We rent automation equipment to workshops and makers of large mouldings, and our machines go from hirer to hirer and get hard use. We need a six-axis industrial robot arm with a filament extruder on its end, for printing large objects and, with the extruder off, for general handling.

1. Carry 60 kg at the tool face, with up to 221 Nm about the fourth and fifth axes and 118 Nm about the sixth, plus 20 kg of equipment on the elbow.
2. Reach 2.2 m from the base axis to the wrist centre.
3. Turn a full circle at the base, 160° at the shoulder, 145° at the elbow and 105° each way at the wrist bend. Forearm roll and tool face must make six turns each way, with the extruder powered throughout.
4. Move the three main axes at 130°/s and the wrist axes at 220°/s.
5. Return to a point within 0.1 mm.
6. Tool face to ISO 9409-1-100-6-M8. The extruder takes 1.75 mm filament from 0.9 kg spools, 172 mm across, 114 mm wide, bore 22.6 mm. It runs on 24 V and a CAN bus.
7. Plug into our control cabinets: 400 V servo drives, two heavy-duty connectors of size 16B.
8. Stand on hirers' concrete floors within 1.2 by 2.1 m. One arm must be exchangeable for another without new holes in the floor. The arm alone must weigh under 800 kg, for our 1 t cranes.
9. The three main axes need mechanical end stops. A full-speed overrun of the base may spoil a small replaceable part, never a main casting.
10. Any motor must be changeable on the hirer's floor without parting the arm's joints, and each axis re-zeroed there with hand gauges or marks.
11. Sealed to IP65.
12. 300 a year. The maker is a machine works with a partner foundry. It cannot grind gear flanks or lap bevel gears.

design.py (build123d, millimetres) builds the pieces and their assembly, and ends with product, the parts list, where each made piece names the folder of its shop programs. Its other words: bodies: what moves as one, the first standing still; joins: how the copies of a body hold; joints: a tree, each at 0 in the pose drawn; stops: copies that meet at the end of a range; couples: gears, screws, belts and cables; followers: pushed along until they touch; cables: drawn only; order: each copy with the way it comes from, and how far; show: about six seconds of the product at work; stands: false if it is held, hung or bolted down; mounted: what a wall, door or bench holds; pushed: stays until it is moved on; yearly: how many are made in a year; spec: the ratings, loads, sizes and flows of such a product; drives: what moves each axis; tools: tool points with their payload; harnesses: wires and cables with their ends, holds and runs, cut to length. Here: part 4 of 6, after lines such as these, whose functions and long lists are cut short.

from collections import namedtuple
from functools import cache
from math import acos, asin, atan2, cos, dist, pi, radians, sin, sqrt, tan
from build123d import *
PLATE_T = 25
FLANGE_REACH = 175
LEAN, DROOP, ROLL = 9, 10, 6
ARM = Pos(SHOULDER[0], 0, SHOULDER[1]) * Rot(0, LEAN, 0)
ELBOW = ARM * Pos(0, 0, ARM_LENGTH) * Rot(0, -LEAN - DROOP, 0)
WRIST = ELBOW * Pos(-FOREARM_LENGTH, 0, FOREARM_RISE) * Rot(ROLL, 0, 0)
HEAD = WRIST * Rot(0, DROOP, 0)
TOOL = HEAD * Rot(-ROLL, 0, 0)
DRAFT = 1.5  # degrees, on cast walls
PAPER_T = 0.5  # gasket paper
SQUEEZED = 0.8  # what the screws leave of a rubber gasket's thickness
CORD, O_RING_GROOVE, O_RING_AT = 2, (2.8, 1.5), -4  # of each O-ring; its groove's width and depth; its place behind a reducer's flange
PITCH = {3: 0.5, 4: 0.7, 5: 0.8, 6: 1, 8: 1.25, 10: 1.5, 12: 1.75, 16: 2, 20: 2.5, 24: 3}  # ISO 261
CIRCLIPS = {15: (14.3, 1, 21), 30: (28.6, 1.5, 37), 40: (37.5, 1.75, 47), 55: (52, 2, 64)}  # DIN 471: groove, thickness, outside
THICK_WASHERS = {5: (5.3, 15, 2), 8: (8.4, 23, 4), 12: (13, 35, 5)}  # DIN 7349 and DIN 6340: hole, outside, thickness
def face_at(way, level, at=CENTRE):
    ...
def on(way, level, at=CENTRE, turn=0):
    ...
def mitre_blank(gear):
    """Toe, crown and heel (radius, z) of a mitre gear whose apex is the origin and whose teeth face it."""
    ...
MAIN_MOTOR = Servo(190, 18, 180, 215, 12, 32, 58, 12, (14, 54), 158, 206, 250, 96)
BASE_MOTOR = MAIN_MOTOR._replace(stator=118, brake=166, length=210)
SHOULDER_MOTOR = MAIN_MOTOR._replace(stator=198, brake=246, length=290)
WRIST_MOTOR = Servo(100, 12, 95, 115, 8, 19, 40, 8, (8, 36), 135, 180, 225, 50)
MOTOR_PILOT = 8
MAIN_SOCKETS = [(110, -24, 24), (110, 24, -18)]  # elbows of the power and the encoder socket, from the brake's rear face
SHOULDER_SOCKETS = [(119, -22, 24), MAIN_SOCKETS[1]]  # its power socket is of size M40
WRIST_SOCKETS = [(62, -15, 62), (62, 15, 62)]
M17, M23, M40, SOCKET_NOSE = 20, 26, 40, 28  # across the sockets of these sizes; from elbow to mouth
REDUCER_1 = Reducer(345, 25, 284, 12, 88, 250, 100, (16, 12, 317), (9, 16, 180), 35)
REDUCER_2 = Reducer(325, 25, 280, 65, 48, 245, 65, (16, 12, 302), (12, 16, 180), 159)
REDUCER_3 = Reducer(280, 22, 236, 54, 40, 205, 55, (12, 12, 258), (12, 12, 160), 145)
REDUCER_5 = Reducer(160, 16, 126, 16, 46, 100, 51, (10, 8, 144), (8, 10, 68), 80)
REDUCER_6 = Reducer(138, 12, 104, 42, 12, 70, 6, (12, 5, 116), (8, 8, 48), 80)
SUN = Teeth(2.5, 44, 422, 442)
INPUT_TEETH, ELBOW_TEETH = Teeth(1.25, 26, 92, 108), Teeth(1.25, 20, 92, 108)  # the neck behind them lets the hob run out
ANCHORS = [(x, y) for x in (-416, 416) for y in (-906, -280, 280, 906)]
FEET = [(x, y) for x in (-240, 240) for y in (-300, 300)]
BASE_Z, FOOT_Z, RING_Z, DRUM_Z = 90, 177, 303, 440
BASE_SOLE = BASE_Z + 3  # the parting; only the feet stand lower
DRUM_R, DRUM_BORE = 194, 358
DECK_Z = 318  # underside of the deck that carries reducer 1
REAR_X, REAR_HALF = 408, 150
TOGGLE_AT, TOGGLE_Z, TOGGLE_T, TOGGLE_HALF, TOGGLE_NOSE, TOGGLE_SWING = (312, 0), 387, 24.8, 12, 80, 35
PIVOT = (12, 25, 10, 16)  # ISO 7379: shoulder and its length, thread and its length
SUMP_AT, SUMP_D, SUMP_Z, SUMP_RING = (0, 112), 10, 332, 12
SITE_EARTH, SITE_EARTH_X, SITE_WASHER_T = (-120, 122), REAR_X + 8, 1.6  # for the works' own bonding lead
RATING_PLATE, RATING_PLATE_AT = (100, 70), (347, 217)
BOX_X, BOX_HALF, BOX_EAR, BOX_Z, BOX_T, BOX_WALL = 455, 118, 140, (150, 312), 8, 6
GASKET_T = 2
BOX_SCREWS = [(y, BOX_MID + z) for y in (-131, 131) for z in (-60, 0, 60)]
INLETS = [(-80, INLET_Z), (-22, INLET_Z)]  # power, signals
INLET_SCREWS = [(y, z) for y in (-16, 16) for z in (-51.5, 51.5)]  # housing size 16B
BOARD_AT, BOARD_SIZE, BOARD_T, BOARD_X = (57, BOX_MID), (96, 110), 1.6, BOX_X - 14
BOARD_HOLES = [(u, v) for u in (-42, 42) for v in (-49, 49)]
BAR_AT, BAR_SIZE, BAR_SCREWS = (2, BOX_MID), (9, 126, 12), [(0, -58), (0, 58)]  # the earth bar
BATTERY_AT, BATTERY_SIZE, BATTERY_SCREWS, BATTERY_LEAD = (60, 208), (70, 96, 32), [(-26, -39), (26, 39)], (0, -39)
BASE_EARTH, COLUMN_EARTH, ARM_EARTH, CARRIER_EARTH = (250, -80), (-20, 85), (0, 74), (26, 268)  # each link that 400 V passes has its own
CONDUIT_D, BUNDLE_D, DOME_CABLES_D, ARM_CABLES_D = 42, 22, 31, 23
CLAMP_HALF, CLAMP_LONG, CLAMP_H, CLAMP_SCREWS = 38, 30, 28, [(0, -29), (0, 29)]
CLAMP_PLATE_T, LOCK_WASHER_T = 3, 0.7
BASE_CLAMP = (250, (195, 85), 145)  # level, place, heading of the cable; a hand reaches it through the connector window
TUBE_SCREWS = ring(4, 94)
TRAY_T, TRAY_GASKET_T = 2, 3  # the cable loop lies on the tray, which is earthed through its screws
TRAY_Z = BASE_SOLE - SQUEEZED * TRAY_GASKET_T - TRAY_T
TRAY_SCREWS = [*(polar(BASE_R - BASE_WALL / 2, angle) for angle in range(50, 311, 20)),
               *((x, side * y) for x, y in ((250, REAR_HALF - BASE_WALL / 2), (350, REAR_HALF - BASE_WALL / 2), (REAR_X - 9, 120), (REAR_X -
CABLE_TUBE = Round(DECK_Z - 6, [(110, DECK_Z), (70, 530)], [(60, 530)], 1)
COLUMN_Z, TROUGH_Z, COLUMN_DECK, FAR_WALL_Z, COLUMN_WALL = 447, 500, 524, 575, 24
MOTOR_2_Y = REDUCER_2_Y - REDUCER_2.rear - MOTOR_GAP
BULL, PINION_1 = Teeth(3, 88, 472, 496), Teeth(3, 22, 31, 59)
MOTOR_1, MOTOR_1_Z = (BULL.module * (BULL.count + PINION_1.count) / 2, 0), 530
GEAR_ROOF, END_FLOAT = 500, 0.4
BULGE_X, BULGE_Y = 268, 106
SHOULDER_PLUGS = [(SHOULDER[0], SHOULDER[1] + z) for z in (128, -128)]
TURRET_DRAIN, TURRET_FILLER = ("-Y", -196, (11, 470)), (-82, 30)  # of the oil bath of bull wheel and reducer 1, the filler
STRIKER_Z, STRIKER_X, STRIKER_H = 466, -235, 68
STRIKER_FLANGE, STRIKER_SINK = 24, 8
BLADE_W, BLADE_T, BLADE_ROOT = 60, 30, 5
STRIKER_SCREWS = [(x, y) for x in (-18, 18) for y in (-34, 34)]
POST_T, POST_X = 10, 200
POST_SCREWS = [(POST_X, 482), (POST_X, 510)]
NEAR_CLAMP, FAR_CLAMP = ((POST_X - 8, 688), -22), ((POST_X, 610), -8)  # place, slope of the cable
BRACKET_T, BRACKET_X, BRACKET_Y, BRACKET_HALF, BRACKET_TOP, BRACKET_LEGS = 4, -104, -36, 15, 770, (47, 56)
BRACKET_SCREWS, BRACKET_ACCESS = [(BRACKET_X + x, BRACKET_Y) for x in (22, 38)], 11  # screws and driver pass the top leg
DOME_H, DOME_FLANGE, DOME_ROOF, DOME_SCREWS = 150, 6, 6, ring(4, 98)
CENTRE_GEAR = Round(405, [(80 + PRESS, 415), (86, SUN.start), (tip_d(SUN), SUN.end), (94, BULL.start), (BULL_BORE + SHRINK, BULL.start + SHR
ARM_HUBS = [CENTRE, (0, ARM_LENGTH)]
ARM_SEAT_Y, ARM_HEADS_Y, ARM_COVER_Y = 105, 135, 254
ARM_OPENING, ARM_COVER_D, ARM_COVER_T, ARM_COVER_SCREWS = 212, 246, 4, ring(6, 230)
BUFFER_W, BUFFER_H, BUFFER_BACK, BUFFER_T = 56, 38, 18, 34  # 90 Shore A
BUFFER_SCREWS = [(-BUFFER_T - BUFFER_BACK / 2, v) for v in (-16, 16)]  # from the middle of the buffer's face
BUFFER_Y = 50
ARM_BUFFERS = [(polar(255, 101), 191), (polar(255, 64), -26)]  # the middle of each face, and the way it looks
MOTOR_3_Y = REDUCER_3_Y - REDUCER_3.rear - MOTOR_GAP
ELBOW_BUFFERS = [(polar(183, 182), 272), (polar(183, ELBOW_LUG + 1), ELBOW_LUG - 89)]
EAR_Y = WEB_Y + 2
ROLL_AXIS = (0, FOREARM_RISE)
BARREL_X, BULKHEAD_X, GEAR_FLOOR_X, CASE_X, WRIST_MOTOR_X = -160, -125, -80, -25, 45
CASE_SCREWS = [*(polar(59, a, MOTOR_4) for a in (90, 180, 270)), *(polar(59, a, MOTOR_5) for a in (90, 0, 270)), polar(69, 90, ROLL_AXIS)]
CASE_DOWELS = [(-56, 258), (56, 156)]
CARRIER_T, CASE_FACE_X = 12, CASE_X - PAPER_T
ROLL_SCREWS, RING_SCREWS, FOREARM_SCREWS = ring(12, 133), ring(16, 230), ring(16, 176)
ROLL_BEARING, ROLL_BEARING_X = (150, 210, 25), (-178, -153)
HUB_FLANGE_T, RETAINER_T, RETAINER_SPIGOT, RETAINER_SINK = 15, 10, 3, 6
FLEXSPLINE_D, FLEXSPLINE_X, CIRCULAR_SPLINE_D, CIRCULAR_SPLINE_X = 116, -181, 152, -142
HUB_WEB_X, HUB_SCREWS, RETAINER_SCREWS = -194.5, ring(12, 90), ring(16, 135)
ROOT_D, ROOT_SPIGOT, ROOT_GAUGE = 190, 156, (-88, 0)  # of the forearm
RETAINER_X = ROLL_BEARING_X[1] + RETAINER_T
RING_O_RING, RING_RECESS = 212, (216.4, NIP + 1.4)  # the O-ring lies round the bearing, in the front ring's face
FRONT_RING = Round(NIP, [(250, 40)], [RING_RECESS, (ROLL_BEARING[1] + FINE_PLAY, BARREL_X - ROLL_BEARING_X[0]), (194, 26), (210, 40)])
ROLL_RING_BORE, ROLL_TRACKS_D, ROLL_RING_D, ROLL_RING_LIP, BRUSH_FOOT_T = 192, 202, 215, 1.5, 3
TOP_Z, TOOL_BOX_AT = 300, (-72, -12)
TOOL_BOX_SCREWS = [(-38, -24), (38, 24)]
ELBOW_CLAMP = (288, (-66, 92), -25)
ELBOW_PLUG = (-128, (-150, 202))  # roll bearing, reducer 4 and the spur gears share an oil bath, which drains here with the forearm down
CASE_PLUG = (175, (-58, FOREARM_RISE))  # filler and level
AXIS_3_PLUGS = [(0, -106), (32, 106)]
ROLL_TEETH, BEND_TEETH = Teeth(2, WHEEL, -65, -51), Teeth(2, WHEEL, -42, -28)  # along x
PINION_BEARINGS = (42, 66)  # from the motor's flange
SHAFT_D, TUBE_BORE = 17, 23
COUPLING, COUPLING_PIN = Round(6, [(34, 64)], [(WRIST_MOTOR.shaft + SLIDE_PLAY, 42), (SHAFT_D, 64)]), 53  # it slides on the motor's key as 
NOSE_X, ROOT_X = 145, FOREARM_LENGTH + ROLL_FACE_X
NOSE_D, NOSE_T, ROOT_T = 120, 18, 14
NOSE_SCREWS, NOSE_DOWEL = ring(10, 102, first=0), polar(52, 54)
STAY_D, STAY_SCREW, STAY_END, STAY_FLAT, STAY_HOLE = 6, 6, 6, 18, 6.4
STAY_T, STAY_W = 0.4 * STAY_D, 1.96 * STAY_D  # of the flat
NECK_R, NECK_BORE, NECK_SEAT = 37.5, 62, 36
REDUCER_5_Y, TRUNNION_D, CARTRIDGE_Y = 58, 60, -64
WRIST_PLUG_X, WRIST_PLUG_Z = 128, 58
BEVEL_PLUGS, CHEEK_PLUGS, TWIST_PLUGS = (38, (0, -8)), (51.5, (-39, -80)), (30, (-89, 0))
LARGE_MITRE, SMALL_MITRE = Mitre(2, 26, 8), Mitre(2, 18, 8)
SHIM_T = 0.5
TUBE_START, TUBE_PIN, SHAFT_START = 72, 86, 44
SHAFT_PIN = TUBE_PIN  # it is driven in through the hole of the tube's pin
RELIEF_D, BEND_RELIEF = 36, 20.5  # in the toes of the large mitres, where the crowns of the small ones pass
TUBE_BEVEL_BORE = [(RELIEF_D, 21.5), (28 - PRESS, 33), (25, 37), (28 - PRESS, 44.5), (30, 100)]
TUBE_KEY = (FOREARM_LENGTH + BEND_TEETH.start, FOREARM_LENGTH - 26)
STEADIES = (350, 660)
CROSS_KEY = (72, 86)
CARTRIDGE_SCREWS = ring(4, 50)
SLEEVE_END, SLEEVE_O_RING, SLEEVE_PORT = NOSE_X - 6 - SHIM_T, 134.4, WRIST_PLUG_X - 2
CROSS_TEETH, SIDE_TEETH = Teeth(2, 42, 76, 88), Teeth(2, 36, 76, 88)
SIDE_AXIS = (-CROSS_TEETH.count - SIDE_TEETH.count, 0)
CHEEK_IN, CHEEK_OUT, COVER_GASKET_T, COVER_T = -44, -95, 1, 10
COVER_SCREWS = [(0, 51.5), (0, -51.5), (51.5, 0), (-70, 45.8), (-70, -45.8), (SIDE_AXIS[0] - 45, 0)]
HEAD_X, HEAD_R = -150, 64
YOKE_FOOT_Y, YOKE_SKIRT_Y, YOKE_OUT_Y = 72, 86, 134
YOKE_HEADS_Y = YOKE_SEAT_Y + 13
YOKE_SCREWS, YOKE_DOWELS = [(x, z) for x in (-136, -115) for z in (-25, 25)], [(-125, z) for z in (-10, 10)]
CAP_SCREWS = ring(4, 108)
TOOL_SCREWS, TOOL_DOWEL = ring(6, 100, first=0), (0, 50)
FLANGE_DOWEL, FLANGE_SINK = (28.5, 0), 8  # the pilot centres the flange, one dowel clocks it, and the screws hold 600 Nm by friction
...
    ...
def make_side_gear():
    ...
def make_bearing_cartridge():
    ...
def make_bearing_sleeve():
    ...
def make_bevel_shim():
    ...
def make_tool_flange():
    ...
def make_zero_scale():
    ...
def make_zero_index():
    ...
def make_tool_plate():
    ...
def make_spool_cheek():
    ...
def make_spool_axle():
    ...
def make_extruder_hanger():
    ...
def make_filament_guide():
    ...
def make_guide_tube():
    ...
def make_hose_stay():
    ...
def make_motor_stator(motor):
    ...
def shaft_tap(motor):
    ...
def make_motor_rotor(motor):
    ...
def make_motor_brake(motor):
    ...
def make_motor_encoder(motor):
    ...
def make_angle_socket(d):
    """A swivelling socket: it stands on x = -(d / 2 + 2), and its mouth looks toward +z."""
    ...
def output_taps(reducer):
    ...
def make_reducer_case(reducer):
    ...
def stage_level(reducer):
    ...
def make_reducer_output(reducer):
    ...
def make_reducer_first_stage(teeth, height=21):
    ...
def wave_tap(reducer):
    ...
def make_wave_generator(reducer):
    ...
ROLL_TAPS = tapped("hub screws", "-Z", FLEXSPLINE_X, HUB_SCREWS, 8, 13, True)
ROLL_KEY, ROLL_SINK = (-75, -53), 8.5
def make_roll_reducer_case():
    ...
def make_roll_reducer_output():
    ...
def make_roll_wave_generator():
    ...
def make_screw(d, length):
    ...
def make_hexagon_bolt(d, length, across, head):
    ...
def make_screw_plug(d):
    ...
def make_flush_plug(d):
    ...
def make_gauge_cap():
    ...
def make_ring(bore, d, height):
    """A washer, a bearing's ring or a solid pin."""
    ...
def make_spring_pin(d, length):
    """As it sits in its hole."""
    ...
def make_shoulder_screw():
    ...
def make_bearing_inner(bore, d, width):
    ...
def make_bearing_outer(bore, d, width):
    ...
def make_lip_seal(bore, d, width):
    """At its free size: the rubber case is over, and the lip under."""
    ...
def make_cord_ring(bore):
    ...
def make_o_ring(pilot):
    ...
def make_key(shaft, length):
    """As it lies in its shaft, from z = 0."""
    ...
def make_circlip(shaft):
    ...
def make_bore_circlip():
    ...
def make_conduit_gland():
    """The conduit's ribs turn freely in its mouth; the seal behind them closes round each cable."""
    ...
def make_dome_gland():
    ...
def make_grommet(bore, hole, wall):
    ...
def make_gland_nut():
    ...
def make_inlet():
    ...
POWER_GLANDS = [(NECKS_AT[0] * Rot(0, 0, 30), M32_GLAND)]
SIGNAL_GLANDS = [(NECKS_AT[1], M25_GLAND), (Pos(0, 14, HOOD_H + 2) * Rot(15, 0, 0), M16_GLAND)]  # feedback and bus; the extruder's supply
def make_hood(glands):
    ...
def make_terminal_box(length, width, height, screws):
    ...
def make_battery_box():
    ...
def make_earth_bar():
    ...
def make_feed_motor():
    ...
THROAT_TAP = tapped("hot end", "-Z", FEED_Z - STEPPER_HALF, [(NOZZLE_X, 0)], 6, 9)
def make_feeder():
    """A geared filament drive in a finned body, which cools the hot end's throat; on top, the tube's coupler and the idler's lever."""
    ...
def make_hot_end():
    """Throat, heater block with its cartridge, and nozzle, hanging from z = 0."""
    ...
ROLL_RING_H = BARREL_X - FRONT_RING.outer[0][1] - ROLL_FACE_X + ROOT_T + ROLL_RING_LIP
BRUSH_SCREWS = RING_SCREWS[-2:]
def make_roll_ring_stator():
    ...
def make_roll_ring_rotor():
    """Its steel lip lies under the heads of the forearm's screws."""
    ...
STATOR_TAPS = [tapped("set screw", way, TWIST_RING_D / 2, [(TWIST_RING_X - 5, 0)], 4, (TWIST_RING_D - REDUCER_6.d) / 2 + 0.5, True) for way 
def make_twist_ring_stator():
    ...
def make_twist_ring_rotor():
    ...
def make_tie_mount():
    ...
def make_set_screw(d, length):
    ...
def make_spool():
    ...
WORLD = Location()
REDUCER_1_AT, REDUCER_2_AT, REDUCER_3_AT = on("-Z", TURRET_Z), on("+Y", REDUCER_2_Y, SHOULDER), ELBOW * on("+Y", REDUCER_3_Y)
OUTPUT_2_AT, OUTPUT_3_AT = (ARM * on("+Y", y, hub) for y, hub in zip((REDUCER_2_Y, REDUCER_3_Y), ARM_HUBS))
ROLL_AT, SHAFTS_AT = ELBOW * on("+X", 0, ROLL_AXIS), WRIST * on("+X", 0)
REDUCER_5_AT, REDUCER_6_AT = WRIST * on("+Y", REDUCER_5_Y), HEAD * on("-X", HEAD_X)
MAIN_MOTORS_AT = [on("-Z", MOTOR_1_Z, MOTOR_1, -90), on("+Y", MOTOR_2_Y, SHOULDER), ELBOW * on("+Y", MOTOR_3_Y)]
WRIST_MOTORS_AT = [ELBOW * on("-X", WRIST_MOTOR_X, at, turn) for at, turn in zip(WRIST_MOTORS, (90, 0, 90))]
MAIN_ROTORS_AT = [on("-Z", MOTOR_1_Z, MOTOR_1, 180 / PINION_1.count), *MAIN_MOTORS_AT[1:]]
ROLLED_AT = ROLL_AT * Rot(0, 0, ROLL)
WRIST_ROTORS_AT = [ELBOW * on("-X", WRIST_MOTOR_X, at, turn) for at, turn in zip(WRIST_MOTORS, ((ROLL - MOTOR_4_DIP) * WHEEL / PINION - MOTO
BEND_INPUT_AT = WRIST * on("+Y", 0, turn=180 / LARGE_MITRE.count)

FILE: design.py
CARTRIDGES_AT = [WRIST * on("-Y", 0), HEAD * on("-Y", 0, SIDE_AXIS)]
CROSS_SHAFTS_AT = [HEAD * on("-Y", 0), HEAD * on("-Y", 0, SIDE_AXIS, 180 / SIDE_TEETH.count)]
TWIST_INPUT_AT = HEAD * on("-X", SIDE_AXIS[0], turn=180 / SMALL_MITRE.count - 180 / SIDE_TEETH.count)
MAIN_SOCKETS_AT = [place * Pos(x, y, z - motor.brake) * Rot(swivel, 0, 0)
                   for place, motor, swivel in zip(MAIN_MOTORS_AT, (BASE_MOTOR, SHOULDER_MOTOR, MAIN_MOTOR), (110, -60, 0))
                   for x, y, z in (SHOULDER_SOCKETS if motor is SHOULDER_MOTOR else MAIN_SOCKETS)]
WRIST_SOCKETS_AT = [place * Pos(x, y, z - WRIST_MOTOR.brake) * Rot(180, 0, 0) for place in WRIST_MOTORS_AT for x, y, z in WRIST_SOCKETS]
ARM_GASKETS_AT, ARM_COVERS_AT = ([ARM * on("+Y", ARM_COVER_Y + t, hub) for hub in ARM_HUBS] for t in (0, SQUEEZED * GASKET_T))
BUFFERS_AT = [*(ARM * on("-Y", BUFFER_Y, at, heading) for at, heading in ARM_BUFFERS), *(ELBOW * on("+Y", BUFFER_Y, at, -heading) for at, heading in ELBOW_BUFFERS)]
CLAMPS_AT = [on("-Z", BASE_CLAMP[0], BASE_CLAMP[1], -BASE_CLAMP[2]), on("-Y", -BULGE_Y - POST_T, *NEAR_CLAMP),
             on("+Y", BULGE_Y + POST_T, FAR_CLAMP[0], 180 - FAR_CLAMP[1]), ELBOW * on("+Z", *ELBOW_CLAMP)]
CLAMP_TOP = 2 * CLAMP_H
INLETS_AT = [on("+X", BOX_X, at) for at in INLETS]
BOARD_PLACE, BAR_PLACE, BATTERY_PLACE = on("-X", BOARD_X, BOARD_AT), on("-X", BOARD_X, BAR_AT), on("+X", BOX_X, BATTERY_AT)
DOME_AT = on("+Z", MOTOR_1_Z + PAPER_T)
STRIKER_AT = on("-Z", STRIKER_Z, (STRIKER_X, 0))
TOGGLE_PLACE = on("+Z", TOGGLE_Z, TOGGLE_AT, 180 + TOGGLE_SWING)
RATING_PLACE = on("-Y", -REAR_HALF, (RATING_PLATE_AT[0], BASE_SOLE)) * Rot(-DRAFT, 0, 0) * Pos(0, RATING_PLATE_AT[1] - BASE_SOLE)
EARTHS_AT = [on("-Z", BASE_CLAMP[0], BASE_EARTH), on("+Z", COLUMN_DECK, COLUMN_EARTH), ARM * on("+Y", ARM_HEADS_Y, ARM_EARTH, -90), ELBOW * on("+X", WRIST_MOTOR_X, CARRIER_EARTH, 150)]
COVER_AT, CAP_AT, FLANGE_AT = HEAD * on("-Y", CHEEK_OUT - SQUEEZED * COVER_GASKET_T), HEAD * on("+Y", YOKE_OUT_Y), TOOL * on("-X", -FLANGE_REACH)
TOOL_BOX_PLACE, CONTROLLER_PLACE = ELBOW * on("+Z", TOP_Z, TOOL_BOX_AT), TOOL * on("-X", TOOL_X, CONTROLLER_AT)
ROLL_STATOR_AT = ELBOW * on("-X", BARREL_X - FRONT_RING.outer[0][1], ROLL_AXIS)
ROLL_ROTOR_AT = ROLL_STATOR_AT * Rot(0, 0, -ROLL)
SET_SCREWS_AT = [HEAD * on(tap.way, REDUCER_6.d / 2 + 6, *tap.spots) for tap in STATOR_TAPS]
STAY_AT = WRIST * on("+X", NOSE_X + NOSE_T + STAY_T / 2, NOSE_SCREWS[STAY_SCREW], 360 * STAY_SCREW / len(NOSE_SCREWS))
HOT_END_AT = TOOL * Pos(NOZZLE_X, 0, THROAT_TAP.level)
AXLE_ENDS = [TOOL * on(way, y * (TOOL_HALF + SPOOL_CHEEK_T), SPOOL_AT) for way, y in (("-Y", -1), ("+Y", 1))]
FLIP = Rot(180, 0, 0)
GREASE_PLUGS_AT = [*(on("-Y", MOTOR_2_Y, at) for at in SHOULDER_PLUGS), *(ELBOW * on("-Y", MOTOR_3_Y, at) for at in AXIS_3_PLUGS)]
OIL_PLUGS_AT = [on(*TURRET_DRAIN), on("+Z", MOTOR_1_Z, TURRET_FILLER), ELBOW * on("-Y", *ELBOW_PLUG), ELBOW * on("+Y", *CASE_PLUG)]
SUMP_PLUG_AT, SITE_EARTH_AT, BREATHER_AT = on("+Y", DRUM_R - 1.5, (SUMP_AT[0], SUMP_Z)), on("+X", SITE_EARTH_X, SITE_EARTH), ARM * on("-Z", ARM_DRAIN.level + 0.5, *ARM_DRAIN.spots)
FLUSH_PLUGS_AT = [frame * on(*plug) for frame, plugs in ((WRIST, BEVEL_PLUGS), (HEAD, CHEEK_PLUGS), (HEAD, TWIST_PLUGS)) for plug in plug_pair(*plugs)]
BEND_TOE_AT, TWIST_TOE_AT = BEND_INPUT_AT * Pos(0, 0, BEND_RELIEF) * FLIP, TWIST_INPUT_AT * Pos(0, 0, mitre_blank(SMALL_MITRE)[0][1]) * FLIP
FRONT_RING_AT = ELBOW * on("-X", BARREL_X, ROLL_AXIS)
GAUGE_CAP_AT = FRONT_RING_AT * on("-X", FRONT_RING_HOLES[1].level, *FRONT_RING_HOLES[1].spots)


def up(z):
    return Pos(0, 0, z)


def heads(frames, way, level, spots):
    return [frame * on(way, level, at) for frame in (frames if isinstance(frames, list) else [frames]) for at in spots]


def case_heads(frame, reducer, sunk=0):
    return heads(frame, "+Z", reducer.flange - sunk, case_ring(reducer))


# ISO 4762 screws, of class 12.9 in the drive trains. Those that carry earth go in dry, the others with threadlocker, which seals them; bare metal joints get flange sealant.
# Size, length, the body that carries them (or one body for each equal share), and the places of their heads
SCREWS = {
    "Deck screw": (16, 50, "base", heads(WORLD, "-Z", DECK_Z, output_ring(REDUCER_1))),
    "Tube screw": (6, 16, "base", heads(WORLD, "-Z", CABLE_TUBE.start, TUBE_SCREWS)),
    "Tray screw": (5, 12, "base", heads(WORLD, "-Z", TRAY_Z, TRAY_SCREWS)),
    "Box screw": (6, 20, "base", heads(WORLD, "+X", BOX_FOOT_X + BOX_T, BOX_SCREWS)),
    "Earth screw": (6, 12, ("base", "column", "upper arm", "elbow"), [at * up(LOCK_WASHER_T + 1) for at in EARTHS_AT]),
    "Site earth screw": (8, 16, "base", [SITE_EARTH_AT * up(SITE_WASHER_T + 1)]),
    "Inlet screw": (4, 12, "base", heads(INLETS_AT, "+Z", 4, INLET_SCREWS)),
    "Board screw": (3, 8, "base", heads(BOARD_PLACE, "+Z", BOARD_T, BOARD_HOLES)),
    "Earth bar screw": (4, 20, "base", heads(BAR_PLACE, "+Z", BAR_SIZE[2], BAR_SCREWS)),
    "Battery box screw": (5, 16, "base", heads(BATTERY_PLACE, "+Z", 8, BATTERY_SCREWS)),
    "Dome screw": (5, 16, "column", heads(DOME_AT, "+Z", DOME_FLANGE, DOME_SCREWS)),
    "Clamp screw": (6, 70, ("base", "elbow"), heads(CLAMPS_AT[::3], "+Z", CLAMP_TOP + CLAMP_PLATE_T, CLAMP_SCREWS)),
    "Column clamp screw": (6, 65, "column", heads(CLAMPS_AT[1:3], "+Z", CLAMP_TOP + CLAMP_PLATE_T, CLAMP_SCREWS)),
    "Reducer 1 screw": (12, 45, "column", case_heads(REDUCER_1_AT, REDUCER_1)),
    "Reducer 2 screw": (12, 45, "column", case_heads(REDUCER_2_AT, REDUCER_2)),
    "Reducer 3 screw": (12, 45, "elbow", case_heads(REDUCER_3_AT, REDUCER_3)),
    "Reducer 4 screw": (8, 25, "elbow", heads(ROLL_AT, "-Z", CIRCULAR_SPLINE_X + ROLL_SINK, ROLL_SCREWS)),
    "Hub screw": (8, 25, "forearm", heads(ROLLED_AT, "-Z", HUB_WEB_X, HUB_SCREWS)),
    "Retainer screw": (6, 20, "forearm", heads(ROLLED_AT, "+Z", RETAINER_X - RETAINER_SINK, RETAINER_SCREWS)),
    "Reducer 5 screw": (8, 30, "forearm", case_heads(REDUCER_5_AT, REDUCER_5)),
    "Reducer 6 screw": (5, 16, "head", case_heads(REDUCER_6_AT, REDUCER_6, 5.5)),
    "Main motor screw": (12, 35, ("column", "column", "elbow"), heads(MAIN_MOTORS_AT, "-Z", -MAIN_MOTOR.flange, motor_ring(MAIN_MOTOR))),
    "Wrist motor screw": (8, 25, "elbow", heads(WRIST_MOTORS_AT, "-Z", -WRIST_MOTOR.flange, motor_ring(WRIST_MOTOR))),
    "Pinion screw": (12, 25, "rotor 1", [MAIN_ROTORS_AT[0] * up(PINION_1.end + THICK_WASHERS[12][2])]),
    "Sun screw": (12, 70, ("rotor 2", "rotor 3"), [at * up(INPUT_TEETH.end) for at in MAIN_ROTORS_AT[1:]]),
    "Bend bevel screw": (8, 16, "bend input", [BEND_TOE_AT * up(THICK_WASHERS[8][2])]),
    "Twist bevel screw": (5, 12, "twist input", [TWIST_TOE_AT * up(THICK_WASHERS[5][2])]),
    "Striker screw": (16, 35, "column", heads(STRIKER_AT, "+Z", STRIKER_FLANGE - STRIKER_SINK, STRIKER_SCREWS)),
    "Post screw": (8, 25, "column", heads(WORLD, "-Y", -BULGE_Y - POST_T, POST_SCREWS) + heads(WORLD, "+Y", BULGE_Y + POST_T, POST_SCREWS)),
    "Bracket screw": (6, 16, "column", heads(WORLD, "+Z", MOTOR_1_Z + BRACKET_T, BRACKET_SCREWS)),
    "Shoulder screw": (16, 55, "upper arm", heads(ARM, "+Y", ARM_HEADS_Y, output_ring(REDUCER_2))),
    "Elbow screw": (12, 45, "upper arm", heads(ARM, "+Y", ARM_HEADS_Y, output_ring(REDUCER_3, ARM_HUBS[1]))),
    "Arm cover screw": (6, 16, "upper arm", heads(ARM_COVERS_AT, "+Z", ARM_COVER_T, ARM_COVER_SCREWS)),
    "Buffer screw": (8, 45, "upper arm", heads(BUFFERS_AT[:2], "+Z", BUFFER_H - 8.5, BUFFER_SCREWS)),
    "Elbow buffer screw": (8, 90, "elbow", heads(BUFFERS_AT[2:], "-Z", EAR_Y - BUFFER_Y, BUFFER_SCREWS)),
    "Front ring screw": (8, 55, "elbow", heads(ROLL_STATOR_AT, "+Z", BRUSH_FOOT_T, BRUSH_SCREWS) + heads(ROLL_STATOR_AT, "+Z", 0, RING_SCREWS[:-2])),
    "Carrier screw": (6, 25, "elbow", heads(ELBOW, "+X", CASE_X + CARRIER_T, CASE_SCREWS)),
    "Terminal box screw": (5, 16, ("elbow", "flange"), heads(TOOL_BOX_PLACE, "+Z", 8, TOOL_BOX_SCREWS) + heads(CONTROLLER_PLACE, "+Z", 8, CONTROLLER_SCREWS)),
    "Forearm screw": (6, 30, "forearm", heads(ROLL_ROTOR_AT, "+Z", ROLL_RING_H, FOREARM_SCREWS)),
    "Wrist screw": (6, 30, "forearm", [WRIST * on("+X", NOSE_X + NOSE_T + STAY_T * (k == STAY_SCREW), at) for k, at in enumerate(NOSE_SCREWS)]),
    "Cartridge screw": (4, 12, ("forearm", "head"), heads(CARTRIDGES_AT, "+Z", 69, CARTRIDGE_SCREWS)),
    "Yoke hub screw": (10, 25, "head", heads(HEAD, "+Y", YOKE_HEADS_Y, output_ring(REDUCER_5))),
    "Yoke foot screw": (8, 60, "head", heads(HEAD, "+Y", YOKE_OUT_Y - 14, YOKE_SCREWS)),
    "Cap screw": (4, 12, "head", heads(CAP_AT, "+Z", 5, CAP_SCREWS)),
    "Cover screw": (4, 16, "head", heads(COVER_AT, "+Z", COVER_T - 4.5, COVER_SCREWS)),
    "Flange screw": (8, 16, "flange", heads(FLANGE_AT, "+Z", -6 - FLANGE_SINK, output_ring(REDUCER_6))),
    "Tool screw": (8, 20, "flange", heads(FLANGE_AT, "+Z", TOOL_T, TOOL_SCREWS)),
    "Cheek screw": (5, 16, "flange", [at for way, side in (("-Y", -1), ("+Y", 1)) for at in heads(TOOL, way, side * (TOOL_HALF + SPOOL_CHEEK_T), CHEEK_SCREWS + HANGER_SCREWS)]),
    "Axle screw": (12, 25, "flange", [end * up(THICK_WASHERS[12][2]) for end in AXLE_ENDS]),
    "Slip ring screw": (3, 20, "flange", heads(TOOL, "-X", TOOL_X, ROTOR_SCREWS)),
    "Guide screw": (4, 20, "flange", heads(TOOL, "-X", GUIDE_X, GUIDE_SCREWS)),
    "Feeder screw": (3, 35, "flange", heads(TOOL, "-X", FEEDER_X + FEEDER_SINK, STEPPER_SCREWS)),
}
# Rolling bearings. The 6703 are sealed and greased for life; their outer rings and that of the 6806 slide in their seats as the forearm warms.
BEARING_KINDS = {"6703": "sealed ball", "RB15025": "crossed roller"}
# Bore, outside, width, and for each its place and the bodies of its inner and its outer ring
BEARINGS = {
    "6816": ((80, 100, 10), [(up(CENTRE_GEAR.start), "centre gear", "base"), (up(GEAR_ROOF), "centre gear", "column")]),
    "6908": ((40, 62, 12), [*((at * up(PINION_BEARINGS[0] + z), body, "elbow") for at, body in zip(WRIST_ROTORS_AT, ("rotor 4", "rotor 5")) for z in (0, 12)),
                            *((SHAFTS_AT * up(NECK_SEAT + z), "drive tube", "forearm") for z in (0, 12))]),
    "6806": ((30, 42, 7), [(ROLL_AT * up(-54), "drive tube", "roll input")]),
    "6902": ((15, 28, 7), [*((SHAFTS_AT * up(z), "rotor 6", "drive tube") for z in (26, 37)), *((CARTRIDGES_AT[0] * up(z), "cross shaft", "forearm") for z in (26, 62)),
                           *((CARTRIDGES_AT[1] * up(z), "side shaft", "head") for z in (26, 62))]),
    "6812": ((60, 78, 10), [(WRIST * on("+Y", CARTRIDGE_Y), "forearm", "head")]),
    "6703": ((SHAFT_D, TUBE_BORE, 4), [(SHAFTS_AT * up(z), "rotor 6", "drive tube") for z in STEADIES]),
    "RB15025": (ROLL_BEARING, [(ROLL_AT * up(ROLL_BEARING_X[0]), "forearm", "elbow")]),
}


def screws(name):
    d, length, _, places = SCREWS[name]
    return [place * make_screw(d, length) for place in places]


def races(number, make):
    sizes, uses = BEARINGS[number]
    race = make(*sizes)
    return [place * race for place, _, _ in uses]


def each(places, piece):
    return [place * piece for place in places]


if __name__ == "__main__":
    assembly = Compound(children=[
        WORLD * make_floor_plate(),  # Floor plate-1
        *each(heads(WORLD, "+Z", PLATE_T + 3, ANCHORS), make_hexagon_bolt(20, PLATE_T + 3, 30, 16)),  # Floor anchor
        *each(heads(WORLD, "+Z", PLATE_T, ANCHORS), make_ring(21, 37, 3)),  # Anchor washer
        *each(heads(WORLD, "+Z", PLATE_T, FEET), make_levelling_pad()),  # Levelling pad
        WORLD * make_base(),  # Base-1
        RATING_PLACE * make_rating_plate(),  # Rating plate-1
        TOGGLE_PLACE * make_stop_toggle(),  # Stop toggle-1
        TOGGLE_PLACE * make_shoulder_screw(),  # Toggle pivot-1
        *each(heads(WORLD, "+Z", FOOT_Z, FEET), make_ring(25, 44, 4)),  # Foot washer
        *each(heads(WORLD, "+Z", FOOT_Z + 4, FEET), make_hexagon_bolt(24, 180, 36, 15)),  # Foot bolt
        on("+X", REAR_X) * make_box_gasket(),  # Box gasket-1
        WORLD * make_connector_box(),  # Connector box-1
        BAR_PLACE * make_earth_bar(),  # Earth bar-1
        BATTERY_PLACE * make_battery_box(),  # Battery box-1
        INLETS_AT[0] * make_inlet(),  # Power inlet-1
        INLETS_AT[1] * make_inlet(),  # Signal inlet-1
        INLETS_AT[0] * make_hood(POWER_GLANDS),  # Power plug-1
        INLETS_AT[1] * make_hood(SIGNAL_GLANDS),  # Signal plug-1
        BOARD_PLACE * make_encoder_board(),  # Encoder board-1
        Pos(*SUMP_AT, CARRIER_Z - O_RING_GROOVE[1] / 2) * make_cord_ring(SUMP_RING),  # Drain O-ring-1
        SUMP_PLUG_AT * make_flush_plug(12),  # Drain plug-1
        SITE_EARTH_AT * make_ring(8.4, 16, SITE_WASHER_T),  # Site earth washer-1
        WORLD * make_cable_tube(),  # Cable tube-1
        up(BASE_SOLE - TRAY_GASKET_T) * make_tray_gasket(),  # Tray gasket-1
        up(TRAY_Z) * make_cable_tray(),  # Cable tray-1
        *each(EARTHS_AT, make_ring(6.4, 11, LOCK_WASHER_T)),  # Earth lock washer
        *each([up(394), up(519) * FLIP], make_lip_seal(70, 85, 8)),  # Tube seal
        REDUCER_1_AT * make_reducer_case(REDUCER_1),  # Reducer 1 case-1
        REDUCER_1_AT * make_reducer_output(REDUCER_1),  # Reducer 1 carrier-1
        up(SUN.start - 2) * make_reducer_first_stage(SUN),  # Reducer 1 first stage-1
        WORLD * make_centre_gear(),  # Centre gear-1
        WORLD * make_bull_wheel(),  # Bull wheel-1
        WORLD * make_column(),  # Column-1
        STRIKER_AT * make_striker(),  # Striker-1
        STRIKER_AT * up(STRIKER_FLANGE + BLADE_ROOT) * make_striker_buffer(),  # Striker buffer-1
        WORLD * make_cable_bracket(),  # Cable bracket-1
        up(MOTOR_1_Z) * make_dome_gasket(),  # Dome gasket-1
        DOME_AT * make_cable_dome(),  # Cable dome-1
        DOME_AT * up(DOME_H) * make_dome_gland(),  # Dome gland-1
        *each([at * FLIP for at in (DOME_AT * up(DOME_H - DOME_ROOF), *ARM_COVERS_AT)], make_gland_nut()),  # Gland nut
        on("-Y", -BULGE_Y) * make_near_post(),  # Near post-1
        on("-Y", BULGE_Y + POST_T) * make_far_post(),  # Far post-1
        *each([at * half for at in CLAMPS_AT for half in (WORLD, up(CLAMP_TOP) * FLIP)], make_clamp_half()),  # Clamp half
        *each([at * up(CLAMP_TOP) for at in CLAMPS_AT], make_clamp_plate()),  # Clamp plate
        CLAMPS_AT[0] * on("+X", 0, (0, CLAMP_H)) * make_grommet(BUNDLE_D, CONDUIT_D, CLAMP_LONG),  # Clamp liner-1
        MAIN_MOTORS_AT[0] * make_motor_stator(BASE_MOTOR),  # Base motor stator-1
        MAIN_ROTORS_AT[0] * make_motor_rotor(BASE_MOTOR),  # Base motor rotor-1
        MAIN_MOTORS_AT[0] * make_motor_brake(BASE_MOTOR),  # Base motor brake-1
        MAIN_MOTORS_AT[0] * make_motor_encoder(BASE_MOTOR),  # Base motor encoder-1
        *each(MAIN_SOCKETS_AT[:2], make_angle_socket(M23)),  # Base motor socket
        MAIN_MOTORS_AT[1] * make_motor_stator(SHOULDER_MOTOR),  # Shoulder motor stator-1
        MAIN_ROTORS_AT[1] * make_motor_rotor(SHOULDER_MOTOR),  # Shoulder motor rotor-1
        MAIN_MOTORS_AT[1] * make_motor_brake(SHOULDER_MOTOR),  # Shoulder motor brake-1
        MAIN_MOTORS_AT[1] * make_motor_encoder(SHOULDER_MOTOR),  # Shoulder motor encoder-1
        MAIN_SOCKETS_AT[2] * make_angle_socket(M40),  # Shoulder motor power socket-1
        MAIN_SOCKETS_AT[3] * make_angle_socket(M23),  # Shoulder motor socket-1
        MAIN_MOTORS_AT[2] * make_motor_stator(MAIN_MOTOR),  # Main motor stator-1
        MAIN_ROTORS_AT[2] * make_motor_rotor(MAIN_MOTOR),  # Main motor rotor-1
        MAIN_MOTORS_AT[2] * make_motor_brake(MAIN_MOTOR),  # Main motor brake-1
        MAIN_MOTORS_AT[2] * make_motor_encoder(MAIN_MOTOR),  # Main motor encoder-1
        *each(MAIN_SOCKETS_AT[4:], make_angle_socket(M23)),  # Main motor socket
        MAIN_ROTORS_AT[0] * make_base_pinion(),  # Base pinion-1
        MAIN_ROTORS_AT[1] * make_input_pinion(),  # Input pinion-1
        MAIN_ROTORS_AT[2] * make_elbow_pinion(),  # Elbow pinion-1
        *each([at * up(MAIN_MOTOR.key[0]) for at in MAIN_ROTORS_AT], make_key(32, 40)),  # Main key
        *each([MAIN_ROTORS_AT[0] * up(PINION_1.end), *AXLE_ENDS], make_ring(*THICK_WASHERS[12])),  # Washer M12
        REDUCER_2_AT * make_reducer_case(REDUCER_2),  # Reducer 2 case-1
        OUTPUT_2_AT * make_reducer_output(REDUCER_2),  # Reducer 2 carrier-1
        REDUCER_2_AT * up(stage_level(REDUCER_2)) * make_reducer_first_stage(INPUT_TEETH),  # Reducer 2 first stage-1
        ARM * make_upper_arm(),  # Upper arm-1
        BREATHER_AT * make_flush_plug(8),  # Breather plug-1
        *each(ARM_GASKETS_AT, make_arm_gasket()),  # Arm gasket
        *each(ARM_COVERS_AT, make_arm_cover()),  # Arm cover
        *each([at * up(ARM_COVER_T) for at in ARM_COVERS_AT], make_conduit_gland()),  # Conduit gland
        *each(BUFFERS_AT[:2], make_buffer_block()),  # Buffer block
        *each(BUFFERS_AT[2:], make_elbow_buffer_block()),  # Elbow buffer block
        *each(BUFFERS_AT, make_buffer()),  # Buffer
        REDUCER_3_AT * make_reducer_case(REDUCER_3),  # Reducer 3 case-1
        OUTPUT_3_AT * make_reducer_output(REDUCER_3),  # Reducer 3 carrier-1
        REDUCER_3_AT * up(stage_level(REDUCER_3)) * make_reducer_first_stage(ELBOW_TEETH),  # Reducer 3 first stage-1
        ELBOW * make_elbow_housing(),  # Elbow housing-1
        ELBOW * on("+X", CASE_FACE_X) * make_case_gasket(),  # Case gasket-1
        ELBOW * make_motor_carrier(),  # Motor carrier-1
        TOOL_BOX_PLACE * make_terminal_box(106, 72, 32, TOOL_BOX_SCREWS),  # Elbow terminal box-1
        *each(WRIST_MOTORS_AT, make_motor_stator(WRIST_MOTOR)),  # Wrist motor stator
        *each(WRIST_ROTORS_AT, make_motor_rotor(WRIST_MOTOR)),  # Wrist motor rotor
        *each(WRIST_MOTORS_AT, make_motor_brake(WRIST_MOTOR)),  # Wrist motor brake
        *each(WRIST_MOTORS_AT, make_motor_encoder(WRIST_MOTOR)),  # Wrist motor encoder
        *each(WRIST_SOCKETS_AT, make_angle_socket(M17)),  # Wrist motor socket
        *each([at * up(WRIST_MOTOR.key[0]) for at in WRIST_ROTORS_AT], make_key(19, 28)),  # Wrist motor key
        WRIST_ROTORS_AT[0] * make_roll_pinion(),  # Roll pinion-1
        WRIST_ROTORS_AT[1] * make_bend_pinion(),  # Bend pinion-1
        WRIST_ROTORS_AT[2] * make_coupling(),  # Coupling-1
        *each([at * up(PINION_BEARINGS[0]) * FLIP for at in WRIST_ROTORS_AT[:2]], make_bore_circlip()),  # Circlip 62
        BEND_TOE_AT * make_ring(*THICK_WASHERS[8]),  # Washer M8-1
        ROLL_AT * make_roll_reducer_case(),  # Reducer 4 case-1

        ROLLED_AT * make_roll_reducer_output(),  # Reducer 4 output-1
        ROLLED_AT * make_roll_wave_generator(),  # Reducer 4 wave generator-1
        ROLLED_AT * make_roll_gear(),  # Roll gear-1
        ROLLED_AT * up(ROLL_KEY[0]) * make_key(55, 22),  # Roll key-1
        ROLLED_AT * up(ROLL_TEETH.end) * make_circlip(55),  # Circlip 55-1
        ROLLED_AT * make_roll_hub(),  # Roll hub-1
        ROLLED_AT * make_bearing_retainer(),  # Bearing retainer-1
        ROLLED_AT * up(HUB_WEB_X) * make_lip_seal(32, 52, 7),  # Hub seal-1
        FRONT_RING_AT * make_front_ring(),  # Front ring-1
        GAUGE_CAP_AT * make_gauge_cap(),  # Gauge cap-1
        FRONT_RING_AT * up(RING_RECESS[1] / 2) * make_cord_ring(RING_O_RING),  # Front ring O-ring-1
        ROLL_STATOR_AT * make_roll_ring_stator(),  # Roll slip ring stator-1
        ROLL_ROTOR_AT * make_roll_ring_rotor(),  # Roll slip ring rotor-1
        ROLL_AT * up(-196) * make_lip_seal(ROOT_D, 210, 10),  # Roll seal-1
        WRIST * make_forearm(),  # Forearm-1
        WRIST * make_tie_mount(),  # Tie mount-1
        STAY_AT * make_hose_stay(),  # Hose stay-1
        SHAFTS_AT * make_drive_tube(),  # Drive tube-1
        ROLLED_AT * make_gear_spacer(),  # Gear spacer-1
        ROLLED_AT * make_bend_gear(),  # Bend gear-1
        SHAFTS_AT * up(TUBE_KEY[0]) * make_key(30, 16),  # Tube key-1
        ROLL_AT * up(-25) * make_circlip(30),  # Circlip 30-1
        SHAFTS_AT * make_tube_bevel(),  # Tube bevel-1
        *each([SHAFTS_AT * on(way, side * TUBE_BORE / 2, (0, TUBE_PIN)) for way, side in (("+Y", 1), ("-Y", -1))], make_ring(0, 6, 10)),  # Tube pin
        *each([SHAFTS_AT * up(60), *(at * up(PINION_BEARINGS[0]) * FLIP for at in WRIST_ROTORS_AT[:2])], make_circlip(40)),  # Circlip 40
        SHAFTS_AT * make_drive_shaft(),  # Drive shaft-1
        SHAFTS_AT * up(TUBE_BEVEL_BORE[3][1] + 7) * FLIP * make_lip_seal(SHAFT_D, 30, 7),  # Shaft seal-1
        SHAFTS_AT * make_shaft_bevel(),  # Shaft bevel-1
        SHAFTS_AT * on("+Y", -10, (0, SHAFT_PIN)) * make_spring_pin(5, 20),  # Shaft pin-1
        WRIST_ROTORS_AT[2] * on("+Y", -16, (0, COUPLING_PIN)) * make_spring_pin(5, 32),  # Coupling pin-1
        WRIST * make_wrist_body(),  # Wrist body-1
        *each([SHAFTS_AT * up(z) for z in (NECK_SEAT - SHIM_T, SLEEVE_END)], make_bevel_shim()),  # Bevel shim
        SHAFTS_AT * make_bearing_sleeve(),  # Bearing sleeve-1
        SHAFTS_AT * up(SLEEVE_O_RING) * make_o_ring(NECK_BORE),  # Sleeve O-ring-1
        SHAFTS_AT * up(SLEEVE_END) * FLIP * make_lip_seal(32, 52, 7),  # Wrist seal-1
        REDUCER_5_AT * make_reducer_case(REDUCER_5),  # Reducer 5 case-1
        HEAD * on("+Y", REDUCER_5_Y) * make_reducer_output(REDUCER_5),  # Reducer 5 output-1
        BEND_INPUT_AT * up(REDUCER_5_Y) * make_wave_generator(REDUCER_5),  # Reducer 5 wave generator-1
        BEND_INPUT_AT * make_bend_bevel(),  # Bend bevel-1
        BEND_INPUT_AT * up(22) * make_key(19, 16),  # Bend key-1
        *each(CARTRIDGES_AT, make_bearing_cartridge()),  # Bearing cartridge
        *each(CROSS_SHAFTS_AT, make_cross_shaft()),  # Cross shaft
        *each([at * up(CROSS_KEY[0]) for at in CROSS_SHAFTS_AT], make_key(15, 14)),  # Cross key
        CROSS_SHAFTS_AT[0] * make_cross_gear(),  # Cross gear-1
        CROSS_SHAFTS_AT[1] * make_side_gear(),  # Side gear-1
        *each([at * up(CROSS_TEETH.end) for at in CROSS_SHAFTS_AT], make_circlip(15)),  # Circlip 15
        HEAD * make_wrist_head(),  # Wrist head-1
        WRIST * on("-Y", TRUNNION.level) * make_seal_ring(),  # Seal ring-1
        HEAD * on("-Y", CHEEK_IN - 1) * make_lip_seal(SEAL_RING_D, 75, 8),  # Bend seal-1
        HEAD * on("-Y", CHEEK_OUT) * make_cover_gasket(),  # Cover gasket-1
        COVER_AT * make_wrist_cover(),  # Wrist cover-1
        HEAD * make_wrist_yoke(),  # Wrist yoke-1
        CAP_AT * make_wrist_cap(),  # Wrist cap-1
        REDUCER_6_AT * make_reducer_case(REDUCER_6),  # Reducer 6 case-1
        TOOL * on("-X", HEAD_X) * make_reducer_output(REDUCER_6),  # Reducer 6 output-1
        TWIST_INPUT_AT * up(SIDE_AXIS[0] - HEAD_X) * make_wave_generator(REDUCER_6),  # Reducer 6 wave generator-1
        TWIST_INPUT_AT * make_twist_bevel(),  # Twist bevel-1
        TWIST_INPUT_AT * up(14) * make_key(12, 12),  # Twist key-1
        TWIST_TOE_AT * make_ring(*THICK_WASHERS[5]),  # Washer M5-1
        FLANGE_AT * make_tool_flange(),  # Tool flange-1
        FLANGE_AT * Pos(*FLANGE_DOWEL, -25) * make_ring(0, 5, 12),  # Flange dowel-1
        *each([WRIST * on("-Y", *MARKS["neck"]), HEAD * on("-Y", *MARKS["head"])], make_zero_scale()),  # Zero scale
        HEAD * on("-Y", CHEEK_IN + MARK_T) * make_zero_index(),  # Zero index-1
        TOOL * make_tool_plate(),  # Tool plate-1
        FLANGE_AT * Pos(*TOOL_DOWEL, -10) * make_ring(0, 8, 20),  # Tool dowel-1
        *each([TOOL * on("-Y", y) for y in (-TOOL_HALF, TOOL_HALF + SPOOL_CHEEK_T)], make_spool_cheek()),  # Spool cheek
        TOOL * on("-Y", 0, SPOOL_AT) * make_spool_axle(),  # Spool axle-1
        TOOL * on("-Y", 0, SPOOL_AT) * make_spool(),  # Spool-1
        TOOL * make_extruder_hanger(),  # Extruder hanger-1
        TOOL * make_feed_motor(),  # Feed motor-1
        TOOL * make_feeder(),  # Feeder-1
        HOT_END_AT * make_hot_end(),  # Hot end-1
        TOOL * make_filament_guide(),  # Filament guide-1
        TOOL * Pos(NOZZLE_X, 0) * make_guide_tube(),  # Guide tube-1
        CONTROLLER_PLACE * make_terminal_box(*CONTROLLER_SIZE, CONTROLLER_SCREWS),  # Tool controller-1
        HEAD * make_twist_ring_stator(),  # Twist slip ring stator-1
        TOOL * make_twist_ring_rotor(),  # Twist slip ring rotor-1
        *each(SET_SCREWS_AT, make_set_screw(4, 6)),  # Set screw
        *races("6816", make_bearing_inner),  # Bearing 6816 inner
        *races("6816", make_bearing_outer),  # Bearing 6816 outer
        *races("6908", make_bearing_inner),  # Bearing 6908 inner
        *races("6908", make_bearing_outer),  # Bearing 6908 outer
        *races("6806", make_bearing_inner),  # Bearing 6806 inner
        *races("6806", make_bearing_outer),  # Bearing 6806 outer
        *races("6902", make_bearing_inner),  # Bearing 6902 inner
        *races("6902", make_bearing_outer),  # Bearing 6902 outer
        *races("6812", make_bearing_inner),  # Bearing 6812 inner
        *races("6812", make_bearing_outer),  # Bearing 6812 outer
        *races("6703", make_bearing_inner),  # Bearing 6703 inner
        *races("6703", make_bearing_outer),  # Bearing 6703 outer
        *races("RB15025", make_bearing_inner),  # Bearing RB15025 inner
        *races("RB15025", make_bearing_outer),  # Bearing RB15025 outer
        *each([at * up(MOTOR_PILOT / 2) for at in MAIN_MOTORS_AT], make_o_ring(MAIN_MOTOR.pilot)),  # Main motor O-ring
        *each([at * up(MOTOR_PILOT / 2) for at in WRIST_MOTORS_AT], make_o_ring(WRIST_MOTOR.pilot)),  # Wrist motor O-ring
        REDUCER_1_AT * up(O_RING_AT) * make_o_ring(REDUCER_1.pilot),  # Reducer 1 O-ring-1
        REDUCER_2_AT * up(O_RING_AT) * make_o_ring(REDUCER_2.pilot),  # Reducer 2 O-ring-1
        REDUCER_3_AT * up(O_RING_AT) * make_o_ring(REDUCER_3.pilot),  # Reducer 3 O-ring-1
        REDUCER_5_AT * up(O_RING_AT) * make_o_ring(REDUCER_5.pilot),  # Reducer 5 O-ring-1
        REDUCER_6_AT * up(O_RING_AT) * make_o_ring(REDUCER_6.pilot),  # Reducer 6 O-ring-1
        *each([*heads(ELBOW, "+X", CASE_X - 9, CASE_DOWELS), WRIST * on("+X", NOSE_X - 8, NOSE_DOWEL), *heads(HEAD, "+Y", YOKE_FOOT_Y - 8, YOKE_DOWELS)], make_ring(0, 6, 16)),  # Dowel
        *each(GREASE_PLUGS_AT, make_screw_plug(12)),  # Grease plug
        *each(OIL_PLUGS_AT, make_screw_plug(12)),  # Oil plug
        *each(FLUSH_PLUGS_AT, make_flush_plug(8)),  # Flush plug
        *each([WRIST * on(way, z * WRIST_PLUG_Z, (WRIST_PLUG_X, 0)) for way, z in (("+Z", 1), ("-Z", -1))], make_screw_plug(8)),  # Wrist plug
        *screws("Deck screw"),  # Deck screw
        *screws("Tube screw"),  # Tube screw
        *screws("Tray screw"),  # Tray screw
        *screws("Box screw"),  # Box screw
        *screws("Earth screw"),  # Earth screw
        *screws("Site earth screw"),  # Site earth screw
        *screws("Inlet screw"),  # Inlet screw
        *screws("Board screw"),  # Board screw
        *screws("Earth bar screw"),  # Earth bar screw
        *screws("Battery box screw"),  # Battery box screw
        *screws("Dome screw"),  # Dome screw
        *screws("Clamp screw"),  # Clamp screw
        *screws("Column clamp screw"),  # Column clamp screw
        *screws("Reducer 1 screw"),  # Reducer 1 screw
        *screws("Reducer 2 screw"),  # Reducer 2 screw
        *screws("Reducer 3 screw"),  # Reducer 3 screw
        *screws("Reducer 4 screw"),  # Reducer 4 screw
        *screws("Reducer 5 screw"),  # Reducer 5 screw
        *screws("Reducer 6 screw"),  # Reducer 6 screw
        *screws("Main motor screw"),  # Main motor screw
        *screws("Wrist motor screw"),  # Wrist motor screw
        *screws("Pinion screw"),  # Pinion screw
        *screws("Sun screw"),  # Sun screw
        *screws("Hub screw"),  # Hub screw
        *screws("Retainer screw"),  # Retainer screw
        *screws("Bend bevel screw"),  # Bend bevel screw
        *screws("Twist bevel screw"),  # Twist bevel screw
        *screws("Striker screw"),  # Striker screw
        *screws("Post screw"),  # Post screw
        *screws("Bracket screw"),  # Bracket screw
        *screws("Shoulder screw"),  # Shoulder screw
        *screws("Elbow screw"),  # Elbow screw
        *screws("Arm cover screw"),  # Arm cover screw
        *screws("Buffer screw"),  # Buffer screw
        *screws("Elbow buffer screw"),  # Elbow buffer screw
        *screws("Front ring screw"),  # Front ring screw
        *screws("Carrier screw"),  # Carrier screw
        *screws("Terminal box screw"),  # Terminal box screw
        *screws("Forearm screw"),  # Forearm screw
        *screws("Wrist screw"),  # Wrist screw
        *screws("Cartridge screw"),  # Cartridge screw
        *screws("Yoke hub screw"),  # Yoke hub screw
        *screws("Yoke foot screw"),  # Yoke foot screw
        *screws("Cap screw"),  # Cap screw
        *screws("Cover screw"),  # Cover screw
        *screws("Flange screw"),  # Flange screw
        *screws("Tool screw"),  # Tool screw
        *screws("Cheek screw"),  # Cheek screw
        *screws("Axle screw"),  # Axle screw
        *screws("Slip ring screw"),  # Slip ring screw
        *screws("Guide screw"),  # Guide screw
        *screws("Feeder screw"),  # Feeder screw
    ])


# ================================================================ Product

GREY, BLACK, STEEL, DARK_STEEL = "#b9b9b6 paint", "#1b1b1d paint", "steel", "blackened steel"
GEAR_STEEL, S235, ALU, A356, DUCTILE = "case-hardening steel 16MnCr5", "mild steel S235", "aluminium 6061-T6", "aluminium A356", "ductile iron"
MADE = {
    "Floor plate": (S235, "#8f8f8d paint"), "Levelling pad": (S235, DARK_STEEL), "Base": (DUCTILE, BLACK), "Connector box": (A356, BLACK), "Cable tray": ("galvanised steel DX51D", "zinc steel"),
    "Box gasket": ("rubber NBR", "black rubber"), "Encoder board": ("FR4", "green plastic"), "Cable tube": ("steel C45", STEEL), "Column": (DUCTILE, GREY),
    "Striker": (S235, DARK_STEEL), "Striker buffer": ("rubber NBR", "black rubber"),
    "Cable bracket": (S235, BLACK), "Near post": (S235, BLACK), "Far post": (S235, BLACK), "Clamp half": ("acetal (POM)", "black plastic"),
    "Clamp plate": (S235, DARK_STEEL), "Upper arm": (DUCTILE, GREY), "Arm cover": (S235, GREY), "Buffer block": (S235, DARK_STEEL), "Buffer": ("rubber NBR", "black rubber"),
    "Elbow housing": (A356, GREY), "Motor carrier": (A356, GREY), "Front ring": (ALU, GREY), "Hose stay": (S235, BLACK), "Coupling": ("steel C45", STEEL),
    "Forearm": (A356, GREY), "Drive tube": ("alloy steel 42CrMo4", STEEL), "Drive shaft": ("alloy steel 42CrMo4", STEEL),
    "Wrist body": (DUCTILE, GREY), "Bevel shim": ("steel DC01", STEEL), "Bearing sleeve": ("steel C45", STEEL), "Bearing cartridge": ("steel C45", STEEL),
    "Wrist head": (DUCTILE, GREY), "Cover gasket": ("rubber NBR", "grey rubber"), "Wrist cover": (ALU, GREY), "Wrist yoke": ("aluminium 7075-T6", GREY), "Wrist cap": (ALU, GREY),
    "Tool flange": ("alloy steel 42CrMo4", DARK_STEEL), "Zero scale": ("aluminium 5052-H32", "black anodised aluminium"),
    "Tool plate": (ALU, BLACK), "Spool cheek": ("aluminium 5052-H32", BLACK), "Spool axle": (ALU, "aluminium"), "Extruder hanger": (ALU, BLACK),
    "Filament guide": (ALU, BLACK),
    **{gasket: ("card", "grey card") for gasket in ("Case gasket", "Dome gasket")},  # oil-proof gasket paper
    "Tray gasket": ("rubber NBR", "black rubber"), "Arm gasket": ("rubber NBR", "black rubber"), "Elbow buffer block": (S235, DARK_STEEL),
    "Rating plate": ("aluminium 5052-H32", "aluminium"), "Stop toggle": ("steel C45", DARK_STEEL), "Cable dome": (ALU, BLACK),
    "Roll hub": ("steel C45", STEEL), "Bearing retainer": ("steel C45", STEEL), "Gear spacer": ("steel C45", STEEL), "Seal ring": ("bearing steel 100Cr6", STEEL),
    "Zero index": ("aluminium 5052-H32", "black anodised aluminium"),
    **{gear: ("alloy steel 42CrMo4", STEEL) for gear in ("Bull wheel", "Base pinion", "Roll pinion", "Roll gear", "Bend pinion", "Bend gear", "Cross gear", "Side gear")},
    **{gear: (GEAR_STEEL, STEEL) for gear in ("Centre gear", "Input pinion", "Elbow pinion", "Tube bevel", "Bend bevel", "Shaft bevel", "Cross shaft", "Twist bevel")},
}


def bought(name, finish=STEEL, material="steel", grams=None, taps=None):
    piece = {"bought": name, "finish": finish, "material": material, **({"grams": grams} if grams else {})}
    if taps:
        mouths = [(tap, face_at(tap.way, tap.level, at)) for tap in (taps if isinstance(taps, list) else [taps]) for at in tap.spots]
        piece["threads"] = [{"male": False, "d": tap.d, "pitch": PITCH[tap.d], "from": list(p.origin), "to": list(p.origin - p.z_dir * tap.thread)} for tap, p in mouths]
    return piece


def servo(prefix, name, motor, grams):
    parts = zip(("stator", "rotor", "brake", "encoder", "socket", "power socket"), (BLACK, STEEL, BLACK, BLACK, DARK_STEEL, DARK_STEEL), grams)
    return {f"{prefix} {part}": bought(name, finish, grams=g, taps=shaft_tap(motor) if part == "rotor" else None) for part, finish, g in parts}


def reducer_parts(axis):
    return [f"Reducer {axis} {part}" for part in (("case", "carrier", "first stage") if axis <= 3 else ("case", "output", "wave generator"))]


def gearbox(axis, name, taps, pilot, grams, input_tap=None):
    pieces = {part: bought(name, DARK_STEEL, grams=g, taps=holes) for part, g, holes in zip(reducer_parts(axis), grams, (None, taps, input_tap))}
    return {**pieces, f"Reducer {axis} O-ring": o_ring(pilot)} if pilot else pieces


def o_ring(pilot):
    return {"bought": f"ORING {pilot - 2 * O_RING_GROOVE[1]:g}x2"}


def lip_seal(size):
    return bought(f"radial shaft seal {size} FKM", "black rubber", "rubber FKM")


def thread(d, pitch, length, male=True):
    return {"threads": [{"male": male, "d": d, "pitch": pitch, "from": [0, 0, 0], "to": [0, 0, -length if male else length]}]}


PIECES = {
    **{name: {"folder": name.lower().replace(" ", "_"), "material": material, "finish": finish} for name, (material, finish) in MADE.items()},
    **servo("Base motor", "AC servo motor 400 V 3.3 kW, 18 Nm stall, 4000 rpm, flange 190, with 24 V brake, absolute encoder and thermal protector", BASE_MOTOR, (10500, 4200, 3600, 1200, 90)),
    **servo("Shoulder motor", "AC servo motor 400 V 6 kW, 34 Nm stall, 4000 rpm, flange 190, with 24 V brake, absolute encoder and thermal protector", SHOULDER_MOTOR, (16500, 6800, 3600, 1200, 90, 260)),
    **servo("Main motor", "AC servo motor 400 V 4.5 kW, 26 Nm stall, 4000 rpm, flange 190, with 24 V brake, absolute encoder and thermal protector", MAIN_MOTOR, (13500, 5500, 3600, 1200, 90)),
    **servo("Wrist motor", "AC servo motor 400 V 1.2 kW, 4 Nm stall, 4500 rpm, flange 100, with 24 V brake, absolute encoder and thermal protector", WRIST_MOTOR, (3700, 1500, 900, 450, 50)),
    **gearbox(1, "hollow cycloidal reducer, size 200C, 35:1, with main bearings", output_taps(REDUCER_1), REDUCER_1.pilot, (15500, 39000, 620)),
    **gearbox(2, "cycloidal reducer, size 500N, 159:1, with main bearings", output_taps(REDUCER_2), REDUCER_2.pilot, (17000, 38000, 2200)),
    **gearbox(3, "cycloidal reducer, size 160E, 145:1, with main bearings", output_taps(REDUCER_3), REDUCER_3.pilot, (9000, 16000, 1400)),
    **gearbox(4, "strain wave gear, size 45, 80:1, with hollow input shaft on ball bearings", ROLL_TAPS, None, (1700, 900, 2500)),
    **gearbox(5, "strain wave reducer, size 40, 80:1, with crossed roller bearing", output_taps(REDUCER_5), REDUCER_5.pilot, (2500, 1700, 800), wave_tap(REDUCER_5)),
    **gearbox(6, "strain wave reducer, size 32, 80:1, with crossed roller bearing", output_taps(REDUCER_6), REDUCER_6.pilot, (2100, 600, 500), wave_tap(REDUCER_6)),
    **{name: {"bought": f"ISO4762 M{d}x{length}"} for name, (d, length, _, _) in SCREWS.items()},
    **{f"Bearing {number} {race}": {"bought": "BEARING 6902"} if number == "6902" else bought(f"{BEARING_KINDS.get(number, 'ball')} bearing {number}, {'x'.join(map(str, sizes))}")
       for number, (sizes, _) in BEARINGS.items() for race in ("inner", "outer")},
    **{f"Circlip {d}": {**bought(f"circlip DIN 471 {d}x{t}", DARK_STEEL, "spring steel"), "flexible": True} for d, (_, t, _) in CIRCLIPS.items()},
    **{f"Washer M{d}": bought(f"thick hardened washer {hole}x{outside}x{t}", "zinc steel") for d, (hole, outside, t) in THICK_WASHERS.items()},
    **{name: bought(f"parallel key DIN 6885 A {size}") for name, size in (("Main key", "10x8x40"), ("Wrist motor key", "6x6x28"), ("Roll key", "8x7x22"), ("Tube key", "6x4x16"),
                                                                        ("Bend key", "6x6x16"), ("Cross key", "5x5x14"), ("Twist key", "4x4x12"))},
    "Circlip 62": {**bought("circlip DIN 472 62x2", DARK_STEEL, "spring steel"), "flexible": True},
    "Dowel": {"bought": "ISO2338 6x16"}, "Tool dowel": {"bought": "ISO2338 8x20"}, "Flange dowel": {"bought": "ISO2338 5x12"}, "Tube pin": bought("grooved pin ISO 8740 6x10"),
    **{name: bought(f"slotted spring pin ISO 8752 {size}", DARK_STEEL, "spring steel") for name, size in (("Shaft pin", "5x20"), ("Coupling pin", "5x32"))},
    "Toggle pivot": {**bought("shoulder screw ISO 7379 12x25", DARK_STEEL), **thread(PIVOT[2], PITCH[PIVOT[2]], PIVOT[3])},
    "Main motor O-ring": o_ring(MAIN_MOTOR.pilot), "Wrist motor O-ring": o_ring(WRIST_MOTOR.pilot), "Sleeve O-ring": o_ring(NECK_BORE),
    "Tube seal": lip_seal("70x85x8"), "Roll seal": lip_seal("190x210x10"), "Bend seal": lip_seal("65x75x8"), "Wrist seal": lip_seal("32x52x7"),
    "Hub seal": lip_seal("32x52x7"), "Shaft seal": lip_seal("17x30x7"),
    **{name: {**bought(f"screw plug M{d} with sealing collar", finish), **thread(d, PITCH[d], d)}
       for name, d, finish in (("Grease plug", 12, DARK_STEEL), ("Oil plug", 12, "zinc steel"), ("Wrist plug", 8, DARK_STEEL))},
